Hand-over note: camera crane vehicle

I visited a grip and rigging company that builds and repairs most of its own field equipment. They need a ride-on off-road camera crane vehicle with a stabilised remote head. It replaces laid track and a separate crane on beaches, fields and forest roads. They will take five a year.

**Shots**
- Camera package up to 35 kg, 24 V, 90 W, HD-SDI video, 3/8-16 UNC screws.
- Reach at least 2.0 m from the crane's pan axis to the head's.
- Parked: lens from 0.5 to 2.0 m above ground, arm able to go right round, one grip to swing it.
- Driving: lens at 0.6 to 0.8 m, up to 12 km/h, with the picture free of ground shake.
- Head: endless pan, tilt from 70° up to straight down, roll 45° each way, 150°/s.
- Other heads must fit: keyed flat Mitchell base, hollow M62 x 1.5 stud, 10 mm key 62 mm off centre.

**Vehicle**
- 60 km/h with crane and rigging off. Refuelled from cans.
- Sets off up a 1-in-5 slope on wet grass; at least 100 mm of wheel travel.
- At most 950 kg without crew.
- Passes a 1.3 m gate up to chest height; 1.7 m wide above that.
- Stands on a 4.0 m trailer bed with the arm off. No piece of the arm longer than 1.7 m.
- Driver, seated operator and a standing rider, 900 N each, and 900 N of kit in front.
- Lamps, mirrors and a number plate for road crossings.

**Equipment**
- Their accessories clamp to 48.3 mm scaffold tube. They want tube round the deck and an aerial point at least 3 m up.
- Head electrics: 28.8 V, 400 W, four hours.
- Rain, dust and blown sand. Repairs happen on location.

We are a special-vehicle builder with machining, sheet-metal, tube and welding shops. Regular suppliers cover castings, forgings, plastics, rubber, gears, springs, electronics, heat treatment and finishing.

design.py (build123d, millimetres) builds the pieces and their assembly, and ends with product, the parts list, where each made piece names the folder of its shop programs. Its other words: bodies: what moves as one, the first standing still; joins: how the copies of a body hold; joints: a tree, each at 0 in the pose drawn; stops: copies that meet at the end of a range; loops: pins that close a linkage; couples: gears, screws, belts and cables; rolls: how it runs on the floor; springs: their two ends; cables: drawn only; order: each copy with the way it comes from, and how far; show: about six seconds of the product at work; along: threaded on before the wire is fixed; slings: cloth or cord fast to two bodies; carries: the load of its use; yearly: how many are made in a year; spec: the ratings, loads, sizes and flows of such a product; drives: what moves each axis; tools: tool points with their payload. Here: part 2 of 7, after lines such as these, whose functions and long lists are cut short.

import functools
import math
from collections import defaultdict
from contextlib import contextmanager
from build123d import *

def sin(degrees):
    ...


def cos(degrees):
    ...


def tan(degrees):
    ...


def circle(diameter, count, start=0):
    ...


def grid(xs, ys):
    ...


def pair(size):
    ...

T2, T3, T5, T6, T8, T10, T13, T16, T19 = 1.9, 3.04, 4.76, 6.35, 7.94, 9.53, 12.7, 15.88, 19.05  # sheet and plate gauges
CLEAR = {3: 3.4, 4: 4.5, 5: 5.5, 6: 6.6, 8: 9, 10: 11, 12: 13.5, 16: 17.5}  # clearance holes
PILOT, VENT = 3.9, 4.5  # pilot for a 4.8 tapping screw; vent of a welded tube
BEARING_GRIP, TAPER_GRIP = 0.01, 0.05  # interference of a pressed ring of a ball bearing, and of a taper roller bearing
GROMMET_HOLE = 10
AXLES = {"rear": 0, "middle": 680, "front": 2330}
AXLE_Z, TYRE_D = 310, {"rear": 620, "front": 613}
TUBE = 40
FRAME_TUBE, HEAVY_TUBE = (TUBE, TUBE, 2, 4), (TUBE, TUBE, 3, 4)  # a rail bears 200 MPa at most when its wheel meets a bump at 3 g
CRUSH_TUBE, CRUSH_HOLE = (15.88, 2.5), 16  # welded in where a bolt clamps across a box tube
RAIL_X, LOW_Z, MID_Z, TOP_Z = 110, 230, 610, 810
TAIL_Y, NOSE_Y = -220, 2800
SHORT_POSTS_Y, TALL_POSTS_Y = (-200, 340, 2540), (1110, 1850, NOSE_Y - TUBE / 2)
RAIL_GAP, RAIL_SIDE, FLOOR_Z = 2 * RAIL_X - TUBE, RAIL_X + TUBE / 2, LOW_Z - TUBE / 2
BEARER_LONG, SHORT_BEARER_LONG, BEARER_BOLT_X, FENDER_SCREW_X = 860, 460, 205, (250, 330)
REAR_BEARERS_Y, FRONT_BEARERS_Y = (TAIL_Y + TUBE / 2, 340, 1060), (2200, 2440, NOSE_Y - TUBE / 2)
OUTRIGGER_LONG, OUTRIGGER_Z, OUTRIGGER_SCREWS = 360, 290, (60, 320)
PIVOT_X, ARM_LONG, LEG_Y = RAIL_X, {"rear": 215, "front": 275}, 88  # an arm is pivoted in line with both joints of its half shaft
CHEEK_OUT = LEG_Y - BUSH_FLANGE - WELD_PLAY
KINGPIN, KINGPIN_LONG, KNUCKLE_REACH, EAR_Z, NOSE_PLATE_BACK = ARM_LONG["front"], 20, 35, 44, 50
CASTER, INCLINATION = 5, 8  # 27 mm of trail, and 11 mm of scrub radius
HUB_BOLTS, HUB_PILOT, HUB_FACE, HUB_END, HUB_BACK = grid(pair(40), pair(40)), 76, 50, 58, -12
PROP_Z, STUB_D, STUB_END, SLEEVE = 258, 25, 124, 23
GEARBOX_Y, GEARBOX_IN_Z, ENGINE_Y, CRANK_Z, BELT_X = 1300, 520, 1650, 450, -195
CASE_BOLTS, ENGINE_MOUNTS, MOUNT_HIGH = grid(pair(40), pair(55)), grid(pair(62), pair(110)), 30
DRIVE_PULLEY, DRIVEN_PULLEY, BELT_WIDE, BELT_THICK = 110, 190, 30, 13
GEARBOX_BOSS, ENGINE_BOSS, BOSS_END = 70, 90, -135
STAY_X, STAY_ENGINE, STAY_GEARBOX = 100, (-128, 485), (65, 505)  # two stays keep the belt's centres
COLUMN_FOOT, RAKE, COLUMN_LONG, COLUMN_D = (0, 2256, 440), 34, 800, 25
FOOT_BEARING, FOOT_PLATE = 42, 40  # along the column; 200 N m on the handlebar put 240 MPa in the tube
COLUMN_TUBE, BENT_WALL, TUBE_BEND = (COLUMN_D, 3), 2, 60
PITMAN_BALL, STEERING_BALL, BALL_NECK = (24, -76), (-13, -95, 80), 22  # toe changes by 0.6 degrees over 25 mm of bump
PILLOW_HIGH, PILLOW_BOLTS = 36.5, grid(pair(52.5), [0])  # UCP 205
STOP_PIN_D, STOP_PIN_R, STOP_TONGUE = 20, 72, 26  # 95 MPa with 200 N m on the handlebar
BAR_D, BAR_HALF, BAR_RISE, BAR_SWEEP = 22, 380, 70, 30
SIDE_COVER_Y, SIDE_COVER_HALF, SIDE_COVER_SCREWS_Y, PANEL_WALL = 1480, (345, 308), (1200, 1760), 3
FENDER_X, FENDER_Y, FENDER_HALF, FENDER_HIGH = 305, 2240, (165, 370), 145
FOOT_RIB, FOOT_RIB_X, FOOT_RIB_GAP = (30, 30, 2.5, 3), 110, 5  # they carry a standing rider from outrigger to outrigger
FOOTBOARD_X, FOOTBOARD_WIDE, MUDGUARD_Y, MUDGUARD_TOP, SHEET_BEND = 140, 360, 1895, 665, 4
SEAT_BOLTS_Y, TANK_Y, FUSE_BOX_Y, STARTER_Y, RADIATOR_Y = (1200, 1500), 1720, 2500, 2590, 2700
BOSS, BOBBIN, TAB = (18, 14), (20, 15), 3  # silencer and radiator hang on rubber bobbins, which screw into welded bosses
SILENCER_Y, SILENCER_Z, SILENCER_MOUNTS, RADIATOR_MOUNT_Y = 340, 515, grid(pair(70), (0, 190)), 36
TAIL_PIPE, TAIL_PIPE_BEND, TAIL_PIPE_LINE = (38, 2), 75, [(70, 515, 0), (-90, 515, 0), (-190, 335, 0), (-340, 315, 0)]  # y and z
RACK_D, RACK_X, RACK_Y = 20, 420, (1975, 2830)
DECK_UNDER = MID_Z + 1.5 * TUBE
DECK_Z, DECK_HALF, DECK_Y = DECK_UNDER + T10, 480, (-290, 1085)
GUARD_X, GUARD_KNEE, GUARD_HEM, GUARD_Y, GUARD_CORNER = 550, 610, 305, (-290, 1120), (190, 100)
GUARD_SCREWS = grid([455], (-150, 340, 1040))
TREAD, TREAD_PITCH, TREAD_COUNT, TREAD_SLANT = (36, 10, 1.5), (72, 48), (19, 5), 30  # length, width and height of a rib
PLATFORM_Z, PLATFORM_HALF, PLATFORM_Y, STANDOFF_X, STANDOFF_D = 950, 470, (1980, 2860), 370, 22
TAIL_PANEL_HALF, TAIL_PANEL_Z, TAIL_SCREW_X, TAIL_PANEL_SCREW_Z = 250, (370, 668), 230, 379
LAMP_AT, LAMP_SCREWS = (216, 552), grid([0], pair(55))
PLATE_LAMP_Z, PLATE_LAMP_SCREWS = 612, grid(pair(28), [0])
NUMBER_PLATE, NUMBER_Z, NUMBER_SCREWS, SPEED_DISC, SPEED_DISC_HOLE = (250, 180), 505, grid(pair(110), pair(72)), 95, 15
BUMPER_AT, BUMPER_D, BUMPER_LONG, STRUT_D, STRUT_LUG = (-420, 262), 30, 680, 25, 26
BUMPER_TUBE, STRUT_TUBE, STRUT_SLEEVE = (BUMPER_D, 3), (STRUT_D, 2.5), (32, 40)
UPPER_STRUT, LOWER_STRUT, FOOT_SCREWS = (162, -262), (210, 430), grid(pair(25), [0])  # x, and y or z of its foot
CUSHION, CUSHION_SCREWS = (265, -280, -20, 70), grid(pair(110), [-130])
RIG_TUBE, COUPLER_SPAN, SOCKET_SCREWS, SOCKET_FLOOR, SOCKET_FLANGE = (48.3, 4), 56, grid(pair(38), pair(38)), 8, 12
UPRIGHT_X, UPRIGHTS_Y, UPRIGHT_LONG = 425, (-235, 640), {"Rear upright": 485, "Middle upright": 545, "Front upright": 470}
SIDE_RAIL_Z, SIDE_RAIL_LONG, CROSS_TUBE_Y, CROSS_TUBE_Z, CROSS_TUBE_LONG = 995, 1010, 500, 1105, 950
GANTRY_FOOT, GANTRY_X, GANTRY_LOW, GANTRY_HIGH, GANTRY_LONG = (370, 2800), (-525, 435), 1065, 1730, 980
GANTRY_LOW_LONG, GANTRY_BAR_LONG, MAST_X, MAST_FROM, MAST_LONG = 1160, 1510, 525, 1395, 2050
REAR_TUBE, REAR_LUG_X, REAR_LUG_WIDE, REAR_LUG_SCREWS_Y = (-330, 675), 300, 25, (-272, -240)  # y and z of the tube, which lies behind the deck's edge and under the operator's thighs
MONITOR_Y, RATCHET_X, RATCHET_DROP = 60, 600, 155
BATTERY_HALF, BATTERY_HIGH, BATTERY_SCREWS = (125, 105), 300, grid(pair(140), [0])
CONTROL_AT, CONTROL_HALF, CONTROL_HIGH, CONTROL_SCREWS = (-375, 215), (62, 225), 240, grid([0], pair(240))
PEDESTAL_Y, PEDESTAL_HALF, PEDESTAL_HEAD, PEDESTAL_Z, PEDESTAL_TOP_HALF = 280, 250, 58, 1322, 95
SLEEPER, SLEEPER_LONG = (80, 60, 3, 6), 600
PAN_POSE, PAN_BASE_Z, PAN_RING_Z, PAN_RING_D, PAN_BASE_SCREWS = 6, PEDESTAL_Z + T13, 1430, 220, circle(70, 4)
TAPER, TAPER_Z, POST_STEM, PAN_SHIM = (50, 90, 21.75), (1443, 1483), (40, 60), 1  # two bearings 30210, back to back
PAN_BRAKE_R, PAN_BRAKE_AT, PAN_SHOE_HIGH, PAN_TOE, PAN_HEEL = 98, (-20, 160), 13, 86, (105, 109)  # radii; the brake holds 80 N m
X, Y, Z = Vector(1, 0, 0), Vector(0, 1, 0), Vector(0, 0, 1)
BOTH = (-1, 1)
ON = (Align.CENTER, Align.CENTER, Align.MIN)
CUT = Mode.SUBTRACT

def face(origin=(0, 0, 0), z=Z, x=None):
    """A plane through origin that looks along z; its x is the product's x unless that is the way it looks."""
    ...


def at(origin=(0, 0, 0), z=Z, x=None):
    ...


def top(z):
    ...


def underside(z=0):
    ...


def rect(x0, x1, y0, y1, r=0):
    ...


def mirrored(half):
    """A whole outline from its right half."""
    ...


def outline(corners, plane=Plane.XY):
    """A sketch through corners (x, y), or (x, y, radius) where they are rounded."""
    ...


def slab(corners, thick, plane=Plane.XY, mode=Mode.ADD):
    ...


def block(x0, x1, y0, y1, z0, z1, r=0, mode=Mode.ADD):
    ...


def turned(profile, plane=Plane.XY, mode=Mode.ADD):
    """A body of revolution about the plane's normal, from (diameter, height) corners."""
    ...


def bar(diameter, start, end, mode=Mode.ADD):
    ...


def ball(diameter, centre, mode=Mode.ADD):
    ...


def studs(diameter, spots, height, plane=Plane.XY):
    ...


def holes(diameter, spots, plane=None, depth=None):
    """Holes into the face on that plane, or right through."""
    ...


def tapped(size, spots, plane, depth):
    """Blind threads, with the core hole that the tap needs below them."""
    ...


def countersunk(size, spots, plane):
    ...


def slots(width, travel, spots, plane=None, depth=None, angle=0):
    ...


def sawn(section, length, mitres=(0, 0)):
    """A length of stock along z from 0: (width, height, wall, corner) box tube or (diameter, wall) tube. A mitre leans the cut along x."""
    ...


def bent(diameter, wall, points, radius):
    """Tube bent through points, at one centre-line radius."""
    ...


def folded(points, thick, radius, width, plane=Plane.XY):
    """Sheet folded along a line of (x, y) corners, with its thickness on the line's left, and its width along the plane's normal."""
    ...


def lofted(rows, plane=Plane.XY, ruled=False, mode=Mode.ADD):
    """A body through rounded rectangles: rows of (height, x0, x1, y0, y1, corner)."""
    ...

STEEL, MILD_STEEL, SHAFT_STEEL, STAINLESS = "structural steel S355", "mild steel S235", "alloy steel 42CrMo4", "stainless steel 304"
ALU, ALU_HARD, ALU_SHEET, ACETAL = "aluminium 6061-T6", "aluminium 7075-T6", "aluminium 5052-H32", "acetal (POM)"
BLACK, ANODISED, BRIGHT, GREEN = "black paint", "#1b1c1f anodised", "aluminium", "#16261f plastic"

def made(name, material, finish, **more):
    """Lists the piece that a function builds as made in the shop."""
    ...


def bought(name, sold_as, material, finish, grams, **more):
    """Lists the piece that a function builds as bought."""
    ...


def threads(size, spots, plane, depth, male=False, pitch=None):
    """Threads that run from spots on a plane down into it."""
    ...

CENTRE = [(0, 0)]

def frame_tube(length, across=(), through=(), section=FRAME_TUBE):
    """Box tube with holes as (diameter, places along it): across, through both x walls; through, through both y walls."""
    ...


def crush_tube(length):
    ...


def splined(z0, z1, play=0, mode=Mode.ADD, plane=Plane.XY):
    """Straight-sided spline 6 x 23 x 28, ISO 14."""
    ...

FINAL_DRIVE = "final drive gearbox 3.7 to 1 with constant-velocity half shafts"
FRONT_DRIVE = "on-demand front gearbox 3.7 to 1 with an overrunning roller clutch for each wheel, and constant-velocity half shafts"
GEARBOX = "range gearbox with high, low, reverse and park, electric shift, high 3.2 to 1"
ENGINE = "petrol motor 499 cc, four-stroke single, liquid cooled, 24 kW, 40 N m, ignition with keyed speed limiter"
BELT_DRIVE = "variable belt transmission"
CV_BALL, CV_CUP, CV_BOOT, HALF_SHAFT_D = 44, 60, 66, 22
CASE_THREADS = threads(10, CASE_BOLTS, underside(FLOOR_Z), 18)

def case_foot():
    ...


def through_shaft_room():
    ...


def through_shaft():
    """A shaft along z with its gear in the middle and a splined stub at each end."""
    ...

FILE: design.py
def cv_cup(centre, way):
    """The outer race of a constant-velocity joint, open toward way along z."""
    ball(CV_CUP, (0, 0, centre))
    ball(CV_BALL + 0.1, (0, 0, centre), CUT)
    turned([(0, 0), (CV_CUP * 2, CV_CUP / tan(66)), (CV_CUP * 2, CV_CUP), (0, CV_CUP)], face((0, 0, centre), Z * way), CUT)


def cv_ball(centre, way):
    """The inner race and its boot, on a shaft that leaves toward way along z."""
    plane = face((0, 0, centre), Z * way)
    turned([(0, 6), (CV_BOOT, 6), (CV_BOOT, 17), (52, 30), (55, 37), (40, 44), (44, 51), (32, 58), (35, 64), (26, 72), (0, 72)], plane)
    ball(CV_CUP + 2, (0, 0, centre), CUT)
    ball(CV_BALL, (0, 0, centre))
    studs(HALF_SHAFT_D - 2, CENTRE, 50, plane)


def wheel_stub(seat):
    """The splined stub in a hub whose seat is at that z."""
    bar(44, (0, 0, seat + HUB_BACK - 9), (0, 0, seat + HUB_BACK))
    splined(seat + HUB_BACK, seat + HUB_END - 2)
    bar(20, (0, 0, seat), (0, 0, seat + HUB_END + 26))


def stub_thread(seat):
    return threads(20, CENTRE, top(seat + HUB_END + 26), 28, male=True)


@bought("Final drive output", FINAL_DRIVE, "alloy steel", "steel", 3200)
def make_final_drive_output():
    with BuildPart() as p:
        bar(36, (0, 0, 25 - PIVOT_X), (0, 0, PIVOT_X - 25))
        bar(55, (0, 0, -12), (0, 0, 12))  # crown wheel's hub
        for side in BOTH:
            cv_cup(side * PIVOT_X, side)
    return p.part


@bought("Front crown wheel", FRONT_DRIVE, "alloy steel", "steel", 315)
def make_front_crown_wheel():
    """Only its hub is drawn, which is the outer race of both roller clutches"""
    with BuildPart() as p:
        turned(rect(30.1, 55, -12, 12))
    return p.part


@bought("Front drive output", FRONT_DRIVE, "alloy steel", "steel", 1000)
def make_front_drive_output():
    with BuildPart() as p:
        turned([(0, 1.5), (30, 1.5), (30, 12.1), (36, 12.1), (36, PIVOT_X - 25), (0, PIVOT_X - 25)])
        cv_cup(PIVOT_X, 1)
    return p.part


def half_shaft(axle):
    with BuildPart() as p:
        cv_ball(0, 1)
        cv_ball(ARM_LONG[axle], -1)
        bar(HALF_SHAFT_D, (0, 0, 60), (0, 0, ARM_LONG[axle] - 60))
    return p.part


@bought("Rear half shaft", FINAL_DRIVE, "alloy steel", "black rubber", 1150)
def make_rear_half_shaft():
    return half_shaft("rear")


@bought("Front half shaft", FRONT_DRIVE, "alloy steel", "black rubber", 1300)
def make_front_half_shaft():
    return half_shaft("front")


def outer_joint():
    with BuildPart() as p:
        wheel_stub(KNUCKLE_REACH + T10)
        cv_cup(0, -1)
    return p.part


@bought("Rear outer joint", FINAL_DRIVE, "alloy steel", "steel", 1000, threads=stub_thread(KNUCKLE_REACH + T10))
def make_rear_outer_joint():
    return outer_joint()


@bought("Front outer joint", FRONT_DRIVE, "alloy steel", "steel", 1000, threads=stub_thread(KNUCKLE_REACH + T10))
def make_front_outer_joint():
    return outer_joint()


PROP_SHAFTS = {"Rear": (AXLES["rear"], AXLES["middle"]), "Middle": (AXLES["middle"], GEARBOX_Y), "Front": (GEARBOX_Y, AXLES["front"])}


def prop_shaft(name):
    start, end = PROP_SHAFTS[name]
    length = end - start - 2 * (STUB_END - SLEEVE) - 1
    with BuildPart() as p:
        half = [(38, 0), (38, 42), (46, 46), (46, 80), (32, 90)]  # splined sleeve and jointed yoke
        turned([(0, 0), *half, *[(d, length - z) for d, z in reversed(half)], (0, length)])
        splined(0, SLEEVE - 0.5, 0.03, CUT)
        splined(length - SLEEVE + 0.5, length, 0.03, CUT)
    return p.part


@bought("Rear prop shaft", "propeller shaft with splined yokes, 480 long", "steel", "black paint", 1900)
def make_rear_prop_shaft():
    return prop_shaft("Rear")


@bought("Middle prop shaft", "propeller shaft with splined yokes, 420 long", "steel", "black paint", 1700)
def make_middle_prop_shaft():
    return prop_shaft("Middle")


@bought("Front prop shaft", "propeller shaft with splined yokes, 830 long", "steel", "black paint", 2600)
def make_front_prop_shaft():
    return prop_shaft("Front")


def stay_seats(spot):
    """The faces on both sides that the engine's stays are screwed to."""
    return [face((side * STAY_X, *spot), X * side) for side in BOTH]


def stay_threads(spot):
    return [thread for seat in stay_seats(spot) for thread in threads(10, CENTRE, seat, 24)]


@bought("Gearbox case", GEARBOX, "aluminium", "cast aluminium", 12000, threads=CASE_THREADS + stay_threads(STAY_GEARBOX))
def make_gearbox_case():
    with BuildPart() as p:
        slab([(-92, PROP_Z), (92, PROP_Z), (112, 420, 60), (80, GEARBOX_IN_Z + 85, 60), (-80, GEARBOX_IN_Z + 85, 60), (-112, 420, 60)], 130, face((-65, 0, 0), X))
        slab([(-94, PROP_Z + 45), (100, PROP_Z + 45), (119, 420, 60), (86, GEARBOX_IN_Z + 92, 60), (-86, GEARBOX_IN_Z + 92, 60), (-119, 420, 60)], 14, face((-7, 0, 0), X))  # joint flange
        bar(GEARBOX_BOSS, (BOSS_END, 0, GEARBOX_IN_Z), (75, 0, GEARBOX_IN_Z))
        bar(32, (-STAY_X, *STAY_GEARBOX), (STAY_X, *STAY_GEARBOX))
        for seat in stay_seats(STAY_GEARBOX):
            holes(10, CENTRE, seat, 24)
        case_foot()
        through_shaft_room()
        bar(30.1, (BOSS_END - 1, 0, GEARBOX_IN_Z), (60, 0, GEARBOX_IN_Z), CUT)
        bar(70.2, (-15.1, 0, GEARBOX_IN_Z), (15.1, 0, GEARBOX_IN_Z), CUT)
        bar(80.2, (0, 0, PROP_Z + 22), (0, 0, PROP_Z + 44.6), CUT)
        bar(30.1, (0, 0, PROP_Z + 30), (0, 0, GEARBOX_IN_Z - 50), CUT)
        bar(60.2, (0, 0, GEARBOX_IN_Z - 55.6), (0, 0, GEARBOX_IN_Z - 33), CUT)
    return p.part


@bought("Gearbox output", GEARBOX, "alloy steel", "steel", 1800)
def make_gearbox_output():
    with BuildPart() as p:
        through_shaft()
    return p.part


@bought("Gearbox layshaft", GEARBOX, "alloy steel", "steel", 2200)
def make_gearbox_layshaft():
    low, high = PROP_Z + 24.5, GEARBOX_IN_Z - 35.5
    with BuildPart() as p:
        turned([(0, low), (80, low), (80, low + 20), (30, low + 20), (30, high - 20), (60, high - 20), (60, high), (0, high)])
    return p.part


def pulley_stub():
    """The splined end of a shaft along z that carries a pulley."""
    splined(-BELT_X - 35, -BELT_X + 33)


@bought("Gearbox input", GEARBOX, "alloy steel", "steel", 2000, threads=threads(10, CENTRE, top(33 - BELT_X), 24))
def make_gearbox_input():
    with BuildPart() as p:
        turned([(0, -58), (30, -58), (30, -15), (70, -15), (70, 15), (30, 15), (30, -BELT_X - 35), (0, -BELT_X - 35)])
        pulley_stub()
        holes(10, CENTRE, top(33 - BELT_X), 24)
    return p.part


ENGINE_FOOT_Z = FLOOR_Z + MOUNT_HIGH


@bought("Engine", ENGINE, "aluminium", "cast aluminium", 36000, threads=threads(8, ENGINE_MOUNTS, underside(ENGINE_FOOT_Z), 25) + stay_threads(STAY_ENGINE))
def make_engine():
    with BuildPart() as p:
        slab([(-140, 300, 20), (140, 300, 20), (150, CRANK_Z + 60, 70), (-150, CRANK_Z + 90, 70)], 200, face((-100, 0, 0), X))  # crankcase
        turned([(0, 90), (220, 90), (220, 150, 20), (90, 165), (0, 165)], face((0, 0, CRANK_Z), X))  # flywheel cover
        bar(ENGINE_BOSS, (BOSS_END, 0, CRANK_Z), (-90, 0, CRANK_Z))
        bar(70, (-60, -110, CRANK_Z + 110), (95, -110, CRANK_Z + 110))  # starter
        block(-70, 70, -55, 85, CRANK_Z + 50, CRANK_Z + 190, 30)  # cylinder
        block(-80, 80, -65, 95, CRANK_Z + 190, CRANK_Z + 250, 20)  # head
        block(-55, 55, -45, 75, CRANK_Z + 250, CRANK_Z + 280, 20)
        bar(44, (0, -130, CRANK_Z + 220), (0, 115, CRANK_Z + 220))  # carburettor and exhaust port
        studs(36, ENGINE_MOUNTS, 80, top(ENGINE_FOOT_Z))
        holes(8, ENGINE_MOUNTS, underside(ENGINE_FOOT_Z), 25)
        for seat in stay_seats(STAY_ENGINE):
            holes(10, CENTRE, seat, 24)
        bar(35.1, (BOSS_END - 1, 0, CRANK_Z), (100, 0, CRANK_Z), CUT)
        bar(140.2, (-30.1, 0, CRANK_Z), (30.1, 0, CRANK_Z), CUT)
    return p.part


@bought("Crankshaft", ENGINE, "alloy steel", "steel", 8000, threads=threads(10, CENTRE, top(33 - BELT_X), 24))
def make_crankshaft():
    with BuildPart() as p:
        turned([(0, -98), (35, -98), (35, -30), (140, -30), (140, 30), (35, 30), (35, -BELT_X - 35), (0, -BELT_X - 35)])
        pulley_stub()
        holes(10, CENTRE, top(33 - BELT_X), 24)
    return p.part


@bought("Engine mount", "rubber buffer 40 x 30, M8 stud and thread", "rubber", "black rubber", 80,
        threads=[*threads(8, CENTRE, top(MOUNT_HIGH + 20), 20, male=True), *threads(8, CENTRE, underside(), 12)])
def make_engine_mount():
    with BuildPart() as p:
        turned([(8, 0), (40, 0), (40, MOUNT_HIGH), (8, MOUNT_HIGH), (8, MOUNT_HIGH + 20), (0, MOUNT_HIGH + 20), (0, 12), (8, 12)])
    return p.part


STAY_RUN = Vector(0, ENGINE_Y + STAY_ENGINE[0] - GEARBOX_Y - STAY_GEARBOX[0], STAY_ENGINE[1] - STAY_GEARBOX[1])


@made("Engine stay", STEEL, "zinc steel")
def make_engine_stay():
    """The pair takes the belt's pull, 1.6 kN in the left one, from crankcase to gearbox; the rubber mounts carry only the weight."""
    with BuildPart() as p:
        slab(rect(-15, STAY_RUN.length + 15, -15, 15, 14), T6)
        holes(CLEAR[10], grid((0, STAY_RUN.length), [0]))
    return p.part


@bought("Air box", "air box with oiled foam filter, dust pre-cleaner and 44 mm hose clamp", "plastic", "black plastic", 900)
def make_air_box():
    """z = 0 is the carburettor's mouth; it breathes through the slots in its far end, under the tank."""
    with BuildPart() as p:
        turned([(0, -10), (54, -10), (54, 12), (0, 12)])
        block(-34, 34, -90, 50, 8, 175, 12)
        holes(44, CENTRE, underside(-10), 10)
        slots(6, 40, grid([0], range(-70, 40, 12)), top(175), 10)
    return p.part


def pulley(seat, outside):
    half = BELT_WIDE / 2 + 0.2
    with BuildPart() as p:
        turned([(0, -35), (60, -35), (outside, -half - 12), (outside, -half - 7), (seat + 2 * BELT_THICK, -half), (seat, -half), (seat, half),
                (seat + 2 * BELT_THICK, half), (outside, half + 7), (outside, half + 12), (110, 35), (110, 40), (0, 40)])
        splined(-35, 34, 0.03, CUT)
        holes(CLEAR[10], CENTRE)
    return p.part


@bought("Drive clutch", "centrifugal drive clutch of a " + BELT_DRIVE, "aluminium", "cast aluminium", 4200)
def make_drive_clutch():
    return pulley(DRIVE_PULLEY, 180)


@bought("Driven clutch", "torque-sensing driven clutch of a " + BELT_DRIVE, "aluminium", "cast aluminium", 3600)
def make_driven_clutch():
    return pulley(DRIVEN_PULLEY, 240)


@bought("Drive belt", "cogged drive belt 30 x 13 of a " + BELT_DRIVE, "rubber", "black rubber", 480)
def make_drive_belt():
    span = math.hypot(ENGINE_Y - GEARBOX_Y, GEARBOX_IN_Z - CRANK_Z)
    lean = math.degrees(math.asin((DRIVEN_PULLEY - DRIVE_PULLEY) / 2 / span))
    with BuildPart() as p:
        for grow, mode in ((BELT_THICK, Mode.ADD), (0, CUT)):
            small, large = DRIVE_PULLEY / 2 + grow, DRIVEN_PULLEY / 2 + grow
            with BuildSketch():
                with BuildLine():
                    a, b = Vector(-small * sin(lean), small * cos(lean)), Vector(span - large * sin(lean), large * cos(lean))
                    Line(a, b)
                    ThreePointArc(b, (span + large, 0), (b.X, -b.Y))
                    Line((b.X, -b.Y), (a.X, -a.Y))
                    ThreePointArc((a.X, -a.Y), (-small, 0), a)
                make_face()
            extrude(amount=BELT_WIDE / 2, both=True, mode=mode)
    return p.part


# ======== Steering
PILLOW = "pillow block P 205, 25 mm bore, with clamp collar"
ROD_END = "rod end M12 with 10 mm wide-angle ball"
COLUMN = Pos(COLUMN_FOOT) * Rot(RAKE, 0, 0)
COLUMN_TIES = [(z - COLUMN_FOOT[2] + (PILLOW_HIGH + TUBE / 2) * sin(RAKE)) / cos(RAKE) for z in (MID_Z, TOP_Z)]  # along the column


def corner(axle, side):
    """The arm's pivot, with x outward and z up."""
    return Pos(side * PIVOT_X, AXLES[axle], AXLE_Z) * Rot(0, 0, 90 - 90 * side)


def kingpin(side):
    """Its z leans back and inward, through the middle of the outer joint."""
    return corner("front", side) * Pos(KINGPIN, 0, 0) * Rot(side * CASTER, 0, 0) * Rot(0, -INCLINATION, 0)


def swivelled(side, angle):
    """The knuckle's frame, with x along the hub."""
    return kingpin(side) * Rot(0, 0, angle) * Rot(0, INCLINATION, 0)


TIE_ROD_SPAN = ((swivelled(1, 0) * Pos(STEERING_BALL)).position - (COLUMN * Pos(*PITMAN_BALL, -BALL_NECK)).position).length
ROD_END_REACH, TIE_ROD_THREAD = 50, 32


@made("Steering column", STEEL, BLACK)
def make_steering_column():
    with BuildPart() as p:
        sawn(COLUMN_TUBE, COLUMN_LONG)
    return p.part


@made("Pitman arm", STEEL, BLACK)
def make_pitman_arm():
    x, y = PITMAN_BALL
    with BuildPart() as p:
        slab(mirrored([(x + 15, y - 15, 12), (x + 15, y + 12, 12), (24, 24, 20)]), T10)
        holes(COLUMN_D + 0.3, CENTRE)
        holes(CLEAR[10], grid(pair(x), [y]))
    return p.part


@made("Column foot plate", STEEL, BLACK)
def make_column_foot_plate():
    with BuildPart() as p:
        slab(rect(*pair(RAIL_GAP / 2), *pair(FOOT_PLATE / 2)), T13)
        holes(10, PILLOW_BOLTS)
    return p.part


FOOT_PLATE_AT = COLUMN * at((0, -PILLOW_HIGH - T13, FOOT_BEARING), Y)
FOOT_PLATE_MIDDLE = (FOOT_PLATE_AT * Pos(0, 0, T13 / 2)).position


@made("Column foot tab", STEEL, BLACK)
def make_column_foot_tab():
    """From the link post back to the end of the foot plate."""
    reach = AXLES["front"] - CHEEK_OUT - FOOT_PLATE_MIDDLE.Y
    with BuildPart() as p:
        slab([(-22, -24, 6), (reach, -24), (reach, 60), (-22, 26, 6)], T10)
    return p.part


@made("Stop tongue", STEEL, BLACK)
def make_stop_tongue():
    with BuildPart() as p:
        slab(mirrored([(STOP_TONGUE / 2, -STOP_PIN_R - 8, 3), (STOP_TONGUE / 2, -36, 10), (23, -18, 10), (23, 23, 20)]), T10)
        holes(COLUMN_D + 0.3, CENTRE)
    return p.part


@made("Stop pin", STEEL, BLACK)
def make_stop_pin():
    with BuildPart() as p:
        Cylinder(STOP_PIN_D / 2, 30, align=ON)
    return p.part


@bought("Pillow block", PILLOW, "cast iron", "dark grey paint", 600)
def make_pillow_block():
    with BuildPart() as p:
        block(-70, 70, -PILLOW_HIGH, 15 - PILLOW_HIGH, -19, 19)
        turned([(0, -12), (68, -12), (68, 12), (0, 12)])
        holes(34.1, CENTRE)
        holes(13, PILLOW_BOLTS, face(z=Y))
    return p.part


@bought("Pillow insert", PILLOW, "bearing steel", "steel", 100)
def make_pillow_insert():
    with BuildPart() as p:
        turned([(COLUMN_D, -14), (38, -14), (38, -12.1), (34, -12.1), (34, 12.1), (38, 12.1), (38, 20), (COLUMN_D, 20)])
    return p.part


@bought("Rod end ball", ROD_END, "alloy steel", "steel", 35)
def make_rod_end_ball():
    with BuildPart() as p:
        turned([(0, -10), (14, -10), (14, BALL_NECK - 5), (18, BALL_NECK - 3), (18, BALL_NECK), (0, BALL_NECK)])
        ball(22, (0, 0, 0))
        holes(10.1, CENTRE)
        block(-20, 20, -20, 20, -20, -10, mode=CUT)
    return p.part


@bought("Tie rod end", ROD_END, "alloy steel", "zinc steel", 50, threads=threads(12, CENTRE, face((ROD_END_REACH, 0, 0), X), 26))
def make_tie_rod_end():
    with BuildPart() as p:
        turned([(0, -4), (30, -4), (30, 4), (0, 4)])
        turned([(0, 10), (7, 10), (7, 15), (17, 21), (17, ROD_END_REACH), (0, ROD_END_REACH)], face(z=X))
        ball(22.1, (0, 0, 0), CUT)
        holes(12, CENTRE, face((ROD_END_REACH, 0, 0), X), 26)
    return p.part


TIE_ROD_LONG = round(TIE_ROD_SPAN - 2 * ROD_END_REACH + 36)


@made("Tie rod", STEEL, "zinc steel")
def make_tie_rod():
    with BuildPart() as p:
        Cylinder(6, TIE_ROD_LONG, align=ON)
    return p.part


BAR_LINE = [(side * x, y, z) for side, half in ((-1, -1), (1, 1)) for x, y, z in [(90, 0, 0), (190, -BAR_SWEEP, BAR_RISE), (BAR_HALF, -BAR_SWEEP, BAR_RISE)][::half]]
STEM_SCREWS, STEM_HIGH = grid(pair(26), pair(19)), 22


@made("Handlebar", STEEL, BLACK)
def make_handlebar():
    with BuildPart() as p:
        bent(BAR_D, BENT_WALL, BAR_LINE, TUBE_BEND)
    return p.part


STEM = "handlebar stem with pinch clamp and cap, 25 to 22 mm"


@bought("Handlebar stem", STEM, "aluminium", "black paint", 380, threads=threads(6, STEM_SCREWS, top(-0.5), 16))
def make_handlebar_stem():
    with BuildPart() as p:
        block(-36, 36, -27, 27, -STEM_HIGH, -0.5, 8)
        bar(42, (0, 0, -STEM_HIGH - 40), (0, 0, -STEM_HIGH))
        holes(COLUMN_D, CENTRE, underside(-STEM_HIGH - 40), 40)
        holes(BAR_D, CENTRE, face(z=X))
        holes(6, STEM_SCREWS, top(-0.5), 16)
    return p.part


@bought("Stem cap with lamp pod", STEM + ", with headlamp and speedometer pod 12 V", "plastic", GREEN, 1300)
def make_stem_cap():
    with BuildPart() as p:
        block(-36, 36, -27, 40, 0.5, 16, 8)
        lofted([(32, -115, 115, -25, 60, 30), (90, -125, 125, -40, 70, 45), (170, -95, 95, -35, 35, 28)], face(z=Y, x=-X))
        holes(BAR_D, CENTRE, face(z=X))
        holes(CLEAR[6], STEM_SCREWS)
    return p.part


# The grips, calipers and stop button are each drawn as one solid, without their moving parts
@bought("Grip with brake lever", "handlebar grip with switch housing, thumb lever, master cylinder, brake lever and pinch clamp", "plastic", "black plastic", 520, 
        threads=threads(10, CENTRE, face((0, 34, 14), Y), 16) + threads(10, CENTRE, face((0, -34, 14), -Y), 16))
def make_grip():
    with BuildPart() as p:
        turned([(0, 0), (46, 0), (46, 36), (34, 40), (32, 150), (38, 152), (38, 162), (0, 162)])
        block(-14, 62, -20, 20, 2, 30, 6)
        bar(22, (0, -34, 14), (0, 34, 14))
        slab([(50, 24), (64, 24), (74, 70, 20), (84, 175, 5), (72, 175, 5), (62, 72, 20)], 8, face((0, 4, 0), -Y))
        holes(BAR_D, CENTRE, underside(), 150)
        for side in BOTH:
            holes(10, CENTRE, face((0, side * 34, 14), Y * side), 16)
    return p.part


def mirror_on_stalk(stalk):
    with BuildPart() as p:
        turned([(0, -14), (10, -14), (10, 0), (16, 0), (16, 14), (10, 18), (10, stalk), (0, stalk)])
        turned([(0, -8), (98, -8), (100, -4), (94, 6), (50, 16), (0, 18)], face((0, 0, stalk + 46), Y))
    return p.part


@bought("Short mirror", "round handlebar mirror 100 mm, M10, short stalk", "steel", "chrome", 260, threads=threads(10, CENTRE, top(0), 14, male=True))
def make_short_mirror():
    return mirror_on_stalk(70)


@bought("Long mirror", "round handlebar mirror 100 mm, M10, long stalk", "steel", "chrome", 300, threads=threads(10, CENTRE, top(0), 14, male=True))
def make_long_mirror():
    return mirror_on_stalk(150)


# ======== Bodywork
def dome(half, high, leans, corner, edge, inset=0, mode=Mode.ADD):
    """A drafted, rounded hump on z = 0; inset gives the room under a wall that thick."""
    x, y = (h - inset / cos(lean) for h, lean in zip(half, leans))
    high -= inset
    with BuildPart(mode=Mode.PRIVATE) as hump:
        slab(mirrored([(x, 0), (x - high * tan(leans[0]), high)]), 2 * y, face((0, y, 0), -Y))
        slab(mirrored([(y, 0), (y - high * tan(leans[1]), high)]), 2 * x, face((-x, 0, 0), X), Mode.INTERSECT)
        fillet([e for e in hump.edges() if abs((e @ 0).Z - (e @ 1).Z) > 1], corner - inset)
        fillet(hump.faces().sort_by(Axis.Z)[-1].edges(), edge - inset)
    add(hump.part, mode=mode)


SIDE_COVER_HUMP = ((322, 196), 128, (5, 5), 100, 18)
FENDER_HUMP = (FENDER_HALF, FENDER_HIGH, (8, 32), 90, 55)
SIDE_COVER_SCREWS = grid([y - SIDE_COVER_Y for y in SIDE_COVER_SCREWS_Y], pair((TOP_Z - LOW_Z) / 2))


@made("Side cover", "HDPE", "black plastic")
def make_side_cover():
    """Over the belt on the left, and over the flywheel on the right."""
    with BuildPart() as p:
        block(*pair(SIDE_COVER_HALF[0]), *pair(SIDE_COVER_HALF[1]), 0, PANEL_WALL)
        dome(*SIDE_COVER_HUMP)
        fillet(p.faces().filter_by(Plane.XY).sort_by(Axis.Z)[1].inner_wires()[0].edges(), 2)
        dome(*SIDE_COVER_HUMP, PANEL_WALL, CUT)
        holes(CLEAR[5], SIDE_COVER_SCREWS)
    return p.part


@made("Belt guard", ALU_SHEET, BRIGHT)
def make_belt_guard():
    """It closes the left side cover from behind; its vents are too narrow for a finger."""
    with BuildPart() as p:
        block(*pair(SIDE_COVER_HALF[0]), *pair(SIDE_COVER_HALF[1]), 0, T2, 6)
        holes(CLEAR[5], SIDE_COVER_SCREWS)
        for boss, y, z in ((ENGINE_BOSS, ENGINE_Y, CRANK_Z), (GEARBOX_BOSS, GEARBOX_Y, GEARBOX_IN_Z)):
            holes(boss + 10, [(SIDE_COVER_Y - y, z - (LOW_Z + TOP_Z) / 2)])
        slots(6, 40, grid(range(-210, 211, 20), pair(160)), angle=90)
    return p.part


def fender(side):
    with BuildPart() as p:
        dome(*FENDER_HUMP)
        dome(*FENDER_HUMP, PANEL_WALL, CUT)
        holes(CLEAR[5], [(side * (x - FENDER_X), y - FENDER_Y) for x, y in grid(FENDER_SCREW_X, FRONT_BEARERS_Y[:2])])
    return p.part


@made("Left fender", "HDPE", GREEN)
def make_left_fender():
    return fender(-1)


@made("Right fender", "HDPE", GREEN)
def make_right_fender():
    return fender(1)


FOOTBOARD_Z = OUTRIGGER_Z + TUBE / 2
FOOTBOARD_LINE = [(DECK_Y[1], 0), (MUDGUARD_Y, 0), (MUDGUARD_Y, MUDGUARD_TOP - FOOTBOARD_Z)]
FOOTBOARD_SCREWS = grid([RAIL_SIDE + x - FOOTBOARD_X - FOOTBOARD_WIDE / 2 for x in OUTRIGGER_SCREWS], TALL_POSTS_Y[:2])


@made("Footboard", ALU_SHEET, "#16261f paint")
def make_footboard():
    """It rises at the front as the mudguard."""
    with BuildPart() as p:
        folded(FOOTBOARD_LINE, T3, SHEET_BEND, FOOTBOARD_WIDE, face((-FOOTBOARD_WIDE / 2, 0, 0), X))
        holes(CLEAR[5], FOOTBOARD_SCREWS)
        slots(24, 150, grid([0], range(1220, 1780, 70)))  # drains
    return p.part


FOOT_RIB_FROM = TALL_POSTS_Y[0] + TUBE / 2 + FOOT_RIB_GAP


@made("Foot rib", ALU, "#16261f paint")
def make_foot_rib():
    return frame_tube(TALL_POSTS_Y[1] - TUBE / 2 - FOOT_RIB_GAP - FOOT_RIB_FROM, section=FOOT_RIB)


@bought("Seat", "quad saddle for two, foam and vinyl on a plastic pan", "plastic", "#1d1d1f plastic", 3800, 
        threads=threads(6, [(x, -y) for x, y in grid(pair(RAIL_X), SEAT_BOLTS_Y)], underside(), 14))
def make_seat():
    with BuildPart() as p:
        with Locations((0, sum(SEAT_BOLTS_Y) / 2, 0)):
            dome((165, 235), 105, (14, 12), 70, 42)
        holes(6, [(x, -y) for x, y in grid(pair(RAIL_X), SEAT_BOLTS_Y)], underside(), 14)
    return p.part


@bought("Fuel tank", "quad fuel tank 12 l with cap and tap", "plastic", GREEN, 2400, threads=threads(6, grid(pair(RAIL_X), [0]), underside(), 14))
def make_fuel_tank():
    with BuildPart() as p:
        dome((175, 128), 175, (14, 14), 64, 40)
        bar(70, (0, -10, 170), (0, -10, 195))
        holes(6, grid(pair(RAIL_X), [0]), underside(), 14)
    return p.part


MOUNT_HEIGHT = BOSS[1] + BOBBIN[1]
RADIATOR_Z = (LOW_Z + TUBE / 2 + MOUNT_HEIGHT, MID_Z - TUBE / 2 - MOUNT_HEIGHT)


@bought("Bobbin", "rubber bobbin 20 x 15, M6 stud and thread", "rubber", "black rubber", 14, threads=[*threads(6, CENTRE, top(0), 10, male=True), *threads(6, CENTRE, top(BOBBIN[1]), 8)])
def make_bobbin():
    with BuildPart() as p:
        turned([(0, -10), (6, -10), (6, 0), (BOBBIN[0], 0), BOBBIN, (0, BOBBIN[1])])
        holes(6, CENTRE, top(BOBBIN[1]), 8)
    return p.part


@bought("Radiator", "radiator 240 x 260 with fan 12 V 80 W", "aluminium", "black paint", 2600)
def make_radiator():
    """Held between the rails by its top and bottom flange."""
    low, high = RADIATOR_Z
    with BuildPart() as p:
        for z in (low, high - TAB):
            block(-RAIL_SIDE, RAIL_SIDE, -22, RADIATOR_MOUNT_Y + 12, z, z + TAB)
        block(-RAIL_SIDE, RAIL_SIDE, -22, 22, low, high, 8)
        bar(220, (0, -70, (low + high) / 2), (0, 0, (low + high) / 2))
        holes(CLEAR[6], grid(pair(RAIL_X), [RADIATOR_MOUNT_Y]))
    return p.part


@bought("Starter battery", "starter battery 12 V 14 Ah in its tray", "plastic", "black plastic", 4800)
def make_starter_battery():
    with BuildPart() as p:
        block(-130, 130, -46, 46, 0, 3)
        block(-75, 75, -44, 44, 0, 135, 5)
        studs(14, grid(pair(55), [25]), 10, top(135))
        holes(CLEAR[5], grid(pair(RAIL_X), [0]))
    return p.part


FUSE_BOX = (60, 25, 63)


@bought("Fuse box", "fuse and relay box 12 V with starter solenoid, 30 A main fuse and four blade fuses", "plastic", "black plastic", 650)
def make_fuse_box():
    wide, deep, high = FUSE_BOX
    with BuildPart() as p:
        block(-RAIL_SIDE, RAIL_SIDE, -deep, deep, 0, 3, 6)
        block(-wide, wide, -deep, deep, 0, high, 6)
        holes(CLEAR[5], grid(pair(RAIL_X), [0]))
    return p.part


SILENCER_TAB_Z = MID_Z + TUBE / 2 - MOUNT_HEIGHT


@bought("Silencer", "quad silencer with spark arrester, heat shield and hangers", "steel", "dark grey steel", 3400)
def make_silencer():
    """Hung under two bearers, between the deck rails; its shield arches over it."""
    axis = face((0, 0, SILENCER_Z), Y)
    with BuildPart() as p:
        turned(rect(138, 141, -225, 225), axis)
        block(-80, 80, -230, 230, 0, SILENCER_Z + 30, mode=CUT)
        turned([(0, -300), (34, -300), (34, -230), (120, -210), (120, 210), (36, 230), (36, 270), (0, 270)], axis)
        for y in {y for _, y in SILENCER_MOUNTS}:
            block(-80, 80, y - 14, y + 14, SILENCER_TAB_Z - TAB, SILENCER_TAB_Z)
            block(-20, 20, y - 14, y + 14, SILENCER_Z, SILENCER_TAB_Z)
        holes(CLEAR[6], SILENCER_MOUNTS, top(SILENCER_TAB_Z), TAB)
    return p.part

@made("Tail pipe", MILD_STEEL, BLACK)
def make_tail_pipe():
    """It leads the gas under the tail panel, and out behind the deck."""
    with BuildPart() as p:
        bent(*TAIL_PIPE, TAIL_PIPE_LINE, TAIL_PIPE_BEND)
    return p.part


RACK_LINE = [(x, y, 0) for x, y in [(-150, RACK_Y[0]), (-RACK_X, RACK_Y[0]), (-RACK_X, RACK_Y[1]), (RACK_X, RACK_Y[1]), (RACK_X, RACK_Y[0]), (150, RACK_Y[0])]]
FRONT_BUMPER_LINE = [(x, y, 0) for x, y in [(-RACK_X, TOP_Z + 55), (-300, 540), (300, 540), (RACK_X, TOP_Z + 55)]]


@made("Front rack", MILD_STEEL, BLACK)
def make_front_rack():
    with BuildPart() as p:
        bent(RACK_D, BENT_WALL, RACK_LINE, TUBE_BEND)
    return p.part


@made("Front bumper", MILD_STEEL, BLACK)
def make_front_bumper():
    with BuildPart() as p:
        bent(RACK_D, BENT_WALL, FRONT_BUMPER_LINE, TUBE_BEND)
    return p.part


# ======== Decks, guards and tail
STANDOFF_LONG = PLATFORM_Z - T8 - TOP_Z - 1.5 * TUBE
STANDOFFS = grid(pair(STANDOFF_X), FRONT_BEARERS_Y[::2])
DECK_BOLTS = grid(pair(BEARER_BOLT_X), REAR_BEARERS_Y)
PEDESTAL_BOLTS = grid(pair(BEARER_BOLT_X), [PEDESTAL_Y + y for y in pair(PEDESTAL_HALF)])


def about(centres, spots):
    return [(cx + x, cy + y) for cx, cy in centres for x, y in spots]


def both_sides(spots):
    return [(side * x, y) for side in BOTH for x, y in spots]


@made("Platform standoff", STEEL, BLACK)
def make_platform_standoff():
    with BuildPart() as p:
        Cylinder(STANDOFF_D / 2, STANDOFF_LONG, align=ON)
        tapped(8, CENTRE, top(STANDOFF_LONG), 18)
    return p.part


@made("Rear deck", ALU_HARD, BRIGHT)
def make_rear_deck():
    with BuildPart() as p:
        slab(rect(-DECK_HALF, DECK_HALF, *DECK_Y, 10), T10)
        countersunk(8, DECK_BOLTS, top(T10))
        holes(CLEAR[10], PEDESTAL_BOLTS)
        holes(8, about(grid(pair(UPRIGHT_X), UPRIGHTS_Y), SOCKET_SCREWS))
        holes(6, [*both_sides(GUARD_SCREWS), *about(both_sides([UPPER_STRUT]), FOOT_SCREWS), *about([(0, PEDESTAL_Y)], BATTERY_SCREWS), *about([CONTROL_AT], CONTROL_SCREWS)])
        holes(CLEAR[6], CUSHION_SCREWS)
        holes(6, grid(pair(REAR_LUG_X), REAR_LUG_SCREWS_Y))
    return p.part


@made("Front platform", ALU_HARD, BRIGHT)
def make_front_platform():
    with BuildPart() as p:
        slab(rect(-PLATFORM_HALF, PLATFORM_HALF, *PLATFORM_Y, 20), T8)
        countersunk(8, STANDOFFS, top(T8))
        holes(8, about(both_sides([GANTRY_FOOT]), SOCKET_SCREWS))
    return p.part


GUARD_LINE = [(GUARD_SCREWS[0][0] - 22, DECK_UNDER), (DECK_HALF + 4, DECK_UNDER), (GUARD_X, GUARD_KNEE), (GUARD_X, GUARD_HEM)]


def tread_ribs(side):
    """Each rib's place on a guard: rows on the skirt, and one on the shoulder; neighbours slant opposite ways."""
    (_, (x0, z0), (x1, z1), _), first = GUARD_LINE, sum(GUARD_Y) / 2 - (TREAD_COUNT[0] - 1) * TREAD_PITCH[0] / 2
    rows = [((x0 + x1) / 2, (z0 + z1) / 2, (side * (z0 - z1), 0, x1 - x0))] + [(GUARD_X, GUARD_KNEE - TREAD_PITCH[1] * (k + 1), X * side) for k in range(TREAD_COUNT[1])]
    cut_off = lambda y, z: (y - 40 - GUARD_Y[0]) / GUARD_CORNER[0] + (z - 30 - GUARD_HEM) / GUARD_CORNER[1] < 1
    return [at((side * x, y, z), way, Y) * Rot(0, 0, TREAD_SLANT * (-1) ** (row + k)) for row, (x, z, way) in enumerate(rows) for k in range(TREAD_COUNT[0])
            if not cut_off(y := first + k * TREAD_PITCH[0], z)]


def guard_line(side):
    return [(side * x, z) for x, z in GUARD_LINE][::-side]


def arch_guard(side):
    long, wide, high = TREAD
    with BuildPart() as p:
        folded(guard_line(side), T3, SHEET_BEND, GUARD_Y[1] - GUARD_Y[0], face((0, GUARD_Y[1], 0), -Y))
        slab([(GUARD_Y[0], GUARD_HEM), (GUARD_Y[0] + GUARD_CORNER[0], GUARD_HEM), (GUARD_Y[0], GUARD_HEM + GUARD_CORNER[1])], 4 * GUARD_X, face((-2 * GUARD_X, 0, 0), X), CUT)
        holes(CLEAR[6], [(side * x, y) for x, y in GUARD_SCREWS])
        with BuildPart(mode=Mode.PRIVATE) as rib:
            extrude(outline(rect(*pair(long / 2 + high), *pair(wide / 2 + high), 3 + high)), high, taper=45)
        add([place * rib.part for place in tread_ribs(side)])
        add([place * Pos(0, 0, -T3) * rib.part for place in tread_ribs(side)], mode=CUT)
    return p.part


@made("Left arch guard", ALU_SHEET, BRIGHT)
def make_left_arch_guard():
    return arch_guard(-1)


@made("Right arch guard", ALU_SHEET, BRIGHT)
def make_right_arch_guard():
    return arch_guard(1)


TAIL_PANEL_SCREWS = both_sides([(TAIL_SCREW_X, MID_Z + TUBE), (RAIL_X, TAIL_PANEL_SCREW_Z)])


@made("Tail panel", ALU, BLACK)
def make_tail_panel():
    with BuildPart() as p:
        slab(rect(*pair(TAIL_PANEL_HALF), *TAIL_PANEL_Z, 10), T5)
        holes(CLEAR[5], [*TAIL_PANEL_SCREWS, *about(both_sides([LAMP_AT]), LAMP_SCREWS)])
        holes(GROMMET_HOLE, [*both_sides([LAMP_AT]), (0, PLATE_LAMP_Z)])
        holes(CLEAR[5], about([(0, PLATE_LAMP_Z)], PLATE_LAMP_SCREWS))
        holes(4, about([(0, NUMBER_Z)], NUMBER_SCREWS))
        holes(CLEAR[6], about(both_sides([LOWER_STRUT]), FOOT_SCREWS))
    return p.part


@made("Number plate", ALU_SHEET, "white paint")
def make_number_plate():
    with BuildPart() as p:
        slab(rect(*pair(NUMBER_PLATE[0] / 2), *pair(NUMBER_PLATE[1] / 2), 8), T2)
        holes(CLEAR[4], NUMBER_SCREWS)
    return p.part


@made("Speed disc", ALU_SHEET, "white paint")
def make_speed_disc():
    with BuildPart() as p:
        Cylinder(SPEED_DISC / 2, T2, align=ON)
        holes(CLEAR[4], [(SPEED_DISC_HOLE, 0)])
    return p.part


@bought("Grommet", "ribbed push-in rubber cable bush for a 10 mm hole in any wall from 4.5 mm, gripping 2.5 to 5 mm", "rubber", "black rubber", 1)
def make_grommet():
    """Its ribs hold in the bore, and are drawn smooth"""
    with BuildPart() as p:
        turned([(5, -4.5), (GROMMET_HOLE - 1, -4.5), (GROMMET_HOLE, -4), (GROMMET_HOLE, 0), (14, 0), (14, 1), (12, 2), (5, 2)])
    return p.part


@bought("Tail lamp", "sealed LED tail lamp 12 V 3 W with stop light and indicator", "plastic", "#a3281a plastic", 240, threads=threads(5, LAMP_SCREWS, underside(), 12))
def make_tail_lamp():
    with BuildPart() as p:
        block(-36, 36, -82, 82, 0, 24, 8)
        for y in (-54, 0, 54):
            block(-33, 33, y - 25, y + 25, 24, 42, 7)
        holes(5, LAMP_SCREWS, underside(), 12)
    return p.part


@bought("Plate lamp", "sealed LED number plate lamp 12 V 1 W", "plastic", "black plastic", 45, threads=threads(5, PLATE_LAMP_SCREWS, underside(), 12))
def make_plate_lamp():
    with BuildPart() as p:
        lofted([(0, -42, 42, -14, 14, 5), (30, -37, 37, -14, 8, 5)], ruled=True)
        holes(5, PLATE_LAMP_SCREWS, underside(), 12)
    return p.part


STRUT_FEET = {"Upper": (Vector(UPPER_STRUT[0], UPPER_STRUT[1], DECK_UNDER - T8), -Z), "Lower": (Vector(LOWER_STRUT[0], TAIL_Y - T5 - T8, LOWER_STRUT[1]), -Y)}


def strut_run(name):
    """From the bumper's axis to the foot: direction, the tube's length and its mitre."""
    foot, normal = STRUT_FEET[name]
    run = foot - Vector(foot.X, *BUMPER_AT)
    way = run.normalized()
    return way, run.length - STRUT_LUG, math.degrees(math.asin(normal.cross(way).X))


def strut(name):
    _, length, mitre = strut_run(name)
    with BuildPart() as p:
        sawn(STRUT_TUBE, length, (0, mitre))
        holes(VENT, [(0, 60)], face(z=X))
    return p.part


@made("Upper strut", ALU, BRIGHT)
def make_upper_strut():
    return strut("Upper")


@made("Lower strut", ALU, BRIGHT)
def make_lower_strut():
    return strut("Lower")


@made("Rear bumper", ALU, BRIGHT)
def make_rear_bumper():
    with BuildPart() as p:
        sawn(BUMPER_TUBE, BUMPER_LONG)
    return p.part


@made("Strut lug", ALU, BRIGHT)
def make_strut_lug():
    with BuildPart() as p:
        slab(mirrored([(22, -22, 20), (22, STRUT_LUG, 3)]), STRUT_D + 7)
        holes(BUMPER_D + 0.3, CENTRE)
    return p.part


@made("Strut sleeve", ALU, BRIGHT)
def make_strut_sleeve():
    outside, long = STRUT_SLEEVE
    with BuildPart() as p:
        turned([(STRUT_D + 0.3, 0), (outside - 2, 0), (outside, 1), (outside, long - 1), (outside - 2, long), (STRUT_D + 0.3, long)])
    return p.part


@made("Strut foot", ALU, BRIGHT)
def make_strut_foot():
    with BuildPart() as p:
        slab(rect(-35, 35, -24, 24, 6), T8)
        holes(CLEAR[6], FOOT_SCREWS)
    return p.part


@bought("Strap ratchet", "ratchet of a 25 mm lashing strap, 4 kN, with a sewn eye on its short end", "steel", "black paint", 260)
def make_strap_ratchet():
    """It hangs by its eye on a scaffold tube along x."""
    eye, web = RIG_TUBE[0] + 2, 3
    with BuildPart() as p:
        turned(rect(eye, eye + 2 * web, *pair(12.5)), face((0, 0, -1), X))
        block(*pair(12.5), *pair(web / 2), -62, -eye / 2 - 2)
        slab([(-16, 0, 6), (12, 0, 6), (24, 70, 16), (16, 95, 6), (-16, 95, 6)], 40, face((0, 20, -RATCHET_DROP), -Y))
    return p.part


@bought("Cushion", "seat cushion 530 x 260, foam and vinyl on plywood", "foam", "#1d1d1f plastic", 1500, threads=threads(6, [(x, -y) for x, y in CUSHION_SCREWS], underside(), 14))
def make_cushion():
    half, y0, y1, high = CUSHION
    with BuildPart() as p:
        block(-half, half, y0, y1, 0, high, 25)
        fillet(p.faces().sort_by(Axis.Z)[-1].edges(), 12)
        holes(6, [(x, -y) for x, y in CUSHION_SCREWS], underside(), 14)
    return p.part


# ======== Rigging
def rig_tube(length):
    with BuildPart() as p:
        sawn(RIG_TUBE, length)
    return p.part


@made("Rear upright", ALU, BRIGHT)
def make_rear_upright():
    return rig_tube(UPRIGHT_LONG["Rear upright"])


@made("Middle upright", ALU, BRIGHT)
def make_middle_upright():
    return rig_tube(UPRIGHT_LONG["Middle upright"])


@made("Front upright", ALU, BRIGHT)
def make_front_upright():
    return rig_tube(UPRIGHT_LONG["Front upright"])


@made("Side rail", ALU, BRIGHT)
def make_side_rail():
    return rig_tube(SIDE_RAIL_LONG)


@made("Cross tube", ALU, BRIGHT)
def make_cross_tube():
    return rig_tube(CROSS_TUBE_LONG)


@made("Rear tube lug", ALU, BRIGHT)
def make_rear_tube_lug():
    """Its x runs forward from the tube's axis, and its foot is screwed up under the deck."""
    y, z = REAR_TUBE
    with BuildPart() as p:
        Cylinder(32, REAR_LUG_WIDE, align=ON)
        slab(rect(0, REAR_LUG_SCREWS_Y[-1] + 14 - y, DECK_UNDER - T16 - z, DECK_UNDER - z), REAR_LUG_WIDE)
        holes(RIG_TUBE[0] + 0.3, CENTRE)
        holes(CLEAR[6], grid([screw_y - y for screw_y in REAR_LUG_SCREWS_Y], [REAR_LUG_WIDE / 2]), face(z=-Y))
    return p.part


@made("Gantry foot tube", ALU, BRIGHT)
def make_gantry_foot_tube():
    return rig_tube(GANTRY_LOW_LONG)


@made("Gantry upright", ALU, BRIGHT)
def make_gantry_upright():
    return rig_tube(GANTRY_LONG)


@made("Gantry bar", ALU, BRIGHT)
def make_gantry_bar():
    return rig_tube(GANTRY_BAR_LONG)


@made("Mast", ALU, BRIGHT)
def make_mast():
    return rig_tube(MAST_LONG)


def clamp_ring(plane):
    """One jaw of a tube clamp round the plane's normal, with its hinge at -y and its swing bolt and nut at +y."""
    turned([(0, -20), (60, -20), (62, -14), (62, 14), (60, 20), (0, 20)], plane)
    slab(rect(-14, 14, -41, 44, 6), 26, plane.offset(-13))
    bar(12, plane.from_local_coords((-34, 37, 0)), plane.from_local_coords((0, 37, 0)))
    slab(circle(21, 6), 11, face(plane.from_local_coords((-14, 37, 0)), -plane.x_dir, plane.z_dir))


@bought("Coupler", "right-angle tube clamp 48.3 mm, forged", "aluminium", "cast aluminium", 560)
def make_coupler():
    """One tube runs along z, the other along y."""
    second = face((COUPLER_SPAN, 0, 0), Y, -X)
    with BuildPart() as p:
        clamp_ring(Plane.XY)
        clamp_ring(second)
        block(15, COUPLER_SPAN - 15, -17, 17, -17, 17)
        for plane in (Plane.XY, second):
            holes(RIG_TUBE[0], CENTRE, plane)
    return p.part


@bought("Tube socket", "base flange for 48.3 mm tube with pinch clamp", "aluminium", "cast aluminium", 520)
def make_tube_socket():
    with BuildPart() as p:
        block(-52, 52, -52, 52, 0, SOCKET_FLANGE, 10)
        turned([(0, SOCKET_FLANGE), (78, SOCKET_FLANGE), (64, 45), (64, 85), (0, 85)])
        block(-9, 9, -46, 0, 55, 85, 3)
        bar(14, (-18, -38, 70), (18, -38, 70))
        holes(RIG_TUBE[0], CENTRE, top(85), 85 - SOCKET_FLOOR)
        holes(CLEAR[8], SOCKET_SCREWS)
    return p.part


@bought("Monitor", "7 inch field monitor 12 to 32 V 15 W with hood, battery plate and tube clamp", "plastic", "black plastic", 1700)
def make_monitor():
    with BuildPart() as p:
        clamp_ring(face(z=Y, x=Z))
        bar(22, (0, 0, 20), (0, 0, 100))
        block(-45, 45, -95, 95, 95, 215, 8)
        block(45, 85, -85, 15, 110, 190, 6)
        block(-75, -45, -92, 92, 208, 212)
        holes(RIG_TUBE[0], CENTRE, face(z=Y))
    return p.part


def flanged_case(half, high, feet):
    reach = [max(abs(f[k]) for f in feet) + 12 for k in (0, 1)]
    block(*pair(reach[0]), *pair(reach[1]), 0, 4, 6)
    block(*pair(half[0]), *pair(half[1]), 0, high, 14)
    block(*pair(half[0] + 3), *pair(half[1] + 3), high - 60, high - 48, 17)  # the lid's rim
    holes(CLEAR[6], feet)


@bought("Battery case", "lithium battery pack 28.8 V 60 Ah, 40 A, with protection, thermistor and fuse", "plastic", "#2a2b2e plastic", 16000)
def make_battery_case():
    with BuildPart() as p:
        flanged_case(BATTERY_HALF, BATTERY_HIGH, BATTERY_SCREWS)
        bar(26, (-BATTERY_HALF[0] - 20, -40, 150), (0, -40, 150))  # power socket
    return p.part


STOP_BUTTON = face((0, -CONTROL_HALF[1], 150), -Y)  # on the case's rear end, beside the operator's cushion and 140 mm under the side rail


@bought("Control case", "head control case with radio link, CAN interface, contactor 28.8 V 40 A, breaker 20 A, and fused regulator 24 V 60 W", "plastic", "black plastic", 7000,
        threads=threads(22, CENTRE, STOP_BUTTON, 20, pitch=1))
def make_control_case():
    with BuildPart() as p:
        flanged_case(CONTROL_HALF, CONTROL_HIGH, CONTROL_SCREWS)
        bar(26, (0, 25, 150), (CONTROL_HALF[0] + 20, 25, 150))  # from the battery
        bar(22, (0, 0, 150), (0, CONTROL_HALF[1] + 20, 150))  # to the head
        holes(22, CENTRE, STOP_BUTTON, 20)
    return p.part


@bought("Stop button", "latching emergency stop button 22 mm, 2 NC", "plastic", "#c0281e plastic", 45, threads=threads(22, CENTRE, top(0), 18, male=True, pitch=1))
def make_stop_button():
    with BuildPart() as p:
        turned([(0, -18), (22, -18), (22, 0), (30, 0), (30, 8), (20, 10), (20, 18), (40, 20), (40, 28), (28, 34), (0, 34)])
    return p.part


TOOL_CASE = "grip's tool case with lid"


@bought("Tool case", TOOL_CASE, "plastic", "#25262b plastic", 5000, prop=True)
def make_tool_case():
    with BuildPart() as p:
        block(-75, 75, -150, 150, 0, 145, 14)
    return p.part


@bought("Tool case lid", TOOL_CASE, "plastic", "#b9a52c plastic", 600, prop=True)
def make_tool_case_lid():
    with BuildPart() as p:
        dome((78, 153), 42, (6, 6), 20, 12)
    return p.part


@bought("Kit bag", "kit bag with straps and cables", "fabric", "black fabric", 6000, prop=True)
def make_kit_bag():
    with BuildPart() as p:
        dome((215, 150), 300, (10, 8), 85, 70)
    return p.part


# ======== Pedestal
SLEEPER_TOP = DECK_Z + SLEEPER[1]
PEDESTAL_RUN, PEDESTAL_RISE = (PEDESTAL_HALF - PEDESTAL_HEAD) * math.sqrt(2), PEDESTAL_Z - SLEEPER_TOP
PEDESTAL_LEAN = math.degrees(math.atan2(PEDESTAL_RUN, PEDESTAL_RISE))


@made("Pedestal sleeper", STEEL, BLACK)
def make_pedestal_sleeper():
    return frame_tube(SLEEPER_LONG, through=[(CRUSH_HOLE, [SLEEPER_LONG / 2 + x for x in pair(BEARER_BOLT_X)])], section=SLEEPER)


@made("Long crush tube", STEEL, BLACK)
def make_long_crush_tube():
    return crush_tube(SLEEPER[1])


@made("Pedestal tie", STEEL, BLACK)
def make_pedestal_tie():
    return frame_tube(2 * PEDESTAL_HALF - SLEEPER[0], through=[(VENT, [2 * TUBE])])


@made("Pedestal leg", STEEL, BLACK)
def make_pedestal_leg():
    with BuildPart() as p:
        sawn(FRAME_TUBE, math.hypot(PEDESTAL_RUN, PEDESTAL_RISE), (PEDESTAL_LEAN, PEDESTAL_LEAN))
        holes(VENT, [(0, 2 * TUBE)], face(z=-Y))
    return p.part


@made("Pedestal top", STEEL, BLACK)
def make_pedestal_top():
    with BuildPart() as p:
        slab(rect(*pair(PEDESTAL_TOP_HALF), *pair(PEDESTAL_TOP_HALF), 20), T13)
        holes(CLEAR[10], PAN_BASE_SCREWS)
        holes(30, CENTRE)
    return p.part


# ======== Pan unit: heights are those above the ground
POST_FOOT = PAN_RING_Z - POST_STEM[1]
POST_SCREW_Z = POST_FOOT - 14
TAPER_TOP = TAPER_Z[1] + TAPER[2]
HUB_UNDER = PAN_RING_Z + 1
PAN_BRAKES = [(PAN_BRAKE_R * cos(a), PAN_BRAKE_R * sin(a)) for a in PAN_BRAKE_AT]


@made("Pan base", ALU, ANODISED)
def make_pan_base():
    with BuildPart() as p:
        turned([(28, PAN_BASE_Z), (96, PAN_BASE_Z), (96, PAN_BASE_Z + 11), (196, PAN_RING_Z - 40), (PAN_RING_D - 4, PAN_RING_Z - 40), (PAN_RING_D, PAN_RING_Z - 38),
                (PAN_RING_D, PAN_RING_Z - 1), (PAN_RING_D - 2, PAN_RING_Z), (POST_STEM[0] + 2, PAN_RING_Z), (POST_STEM[0], PAN_RING_Z - 1), (POST_STEM[0], POST_FOOT - 2),
                (CLEAR[16], POST_FOOT - 2), (CLEAR[16], POST_SCREW_Z), (28, POST_SCREW_Z)])
        tapped(10, PAN_BASE_SCREWS, underside(PAN_BASE_Z), 20)
        tapped(8, PAN_BRAKES, top(PAN_RING_Z), 18)
    return p.part


@made("Pan post", SHAFT_STEEL, "steel")
def make_pan_post():
    """The lower cone is pressed on; the upper one is a light push fit, so that the cap can preload both."""
    stem, tight, light, between = POST_STEM[0] + 0.05, TAPER[0] + 0.04, TAPER[0] + BEARING_GRIP, TAPER_Z[0] + TAPER[2] + 2
    with BuildPart() as p:
        turned([(0, POST_FOOT), (stem - 2, POST_FOOT), (stem, POST_FOOT + 2), (stem, PAN_RING_Z), (60, PAN_RING_Z), (60, TAPER_Z[0] - 1), (58, TAPER_Z[0]), (tight, TAPER_Z[0]),
                (tight, between), (light, between + 2), (light, TAPER_TOP - PAN_SHIM - 1), (light - 2, TAPER_TOP - PAN_SHIM), (0, TAPER_TOP - PAN_SHIM)])
        tapped(16, CENTRE, underside(POST_FOOT), 31)
        tapped(12, CENTRE, top(TAPER_TOP - PAN_SHIM), 24)
    return p.part
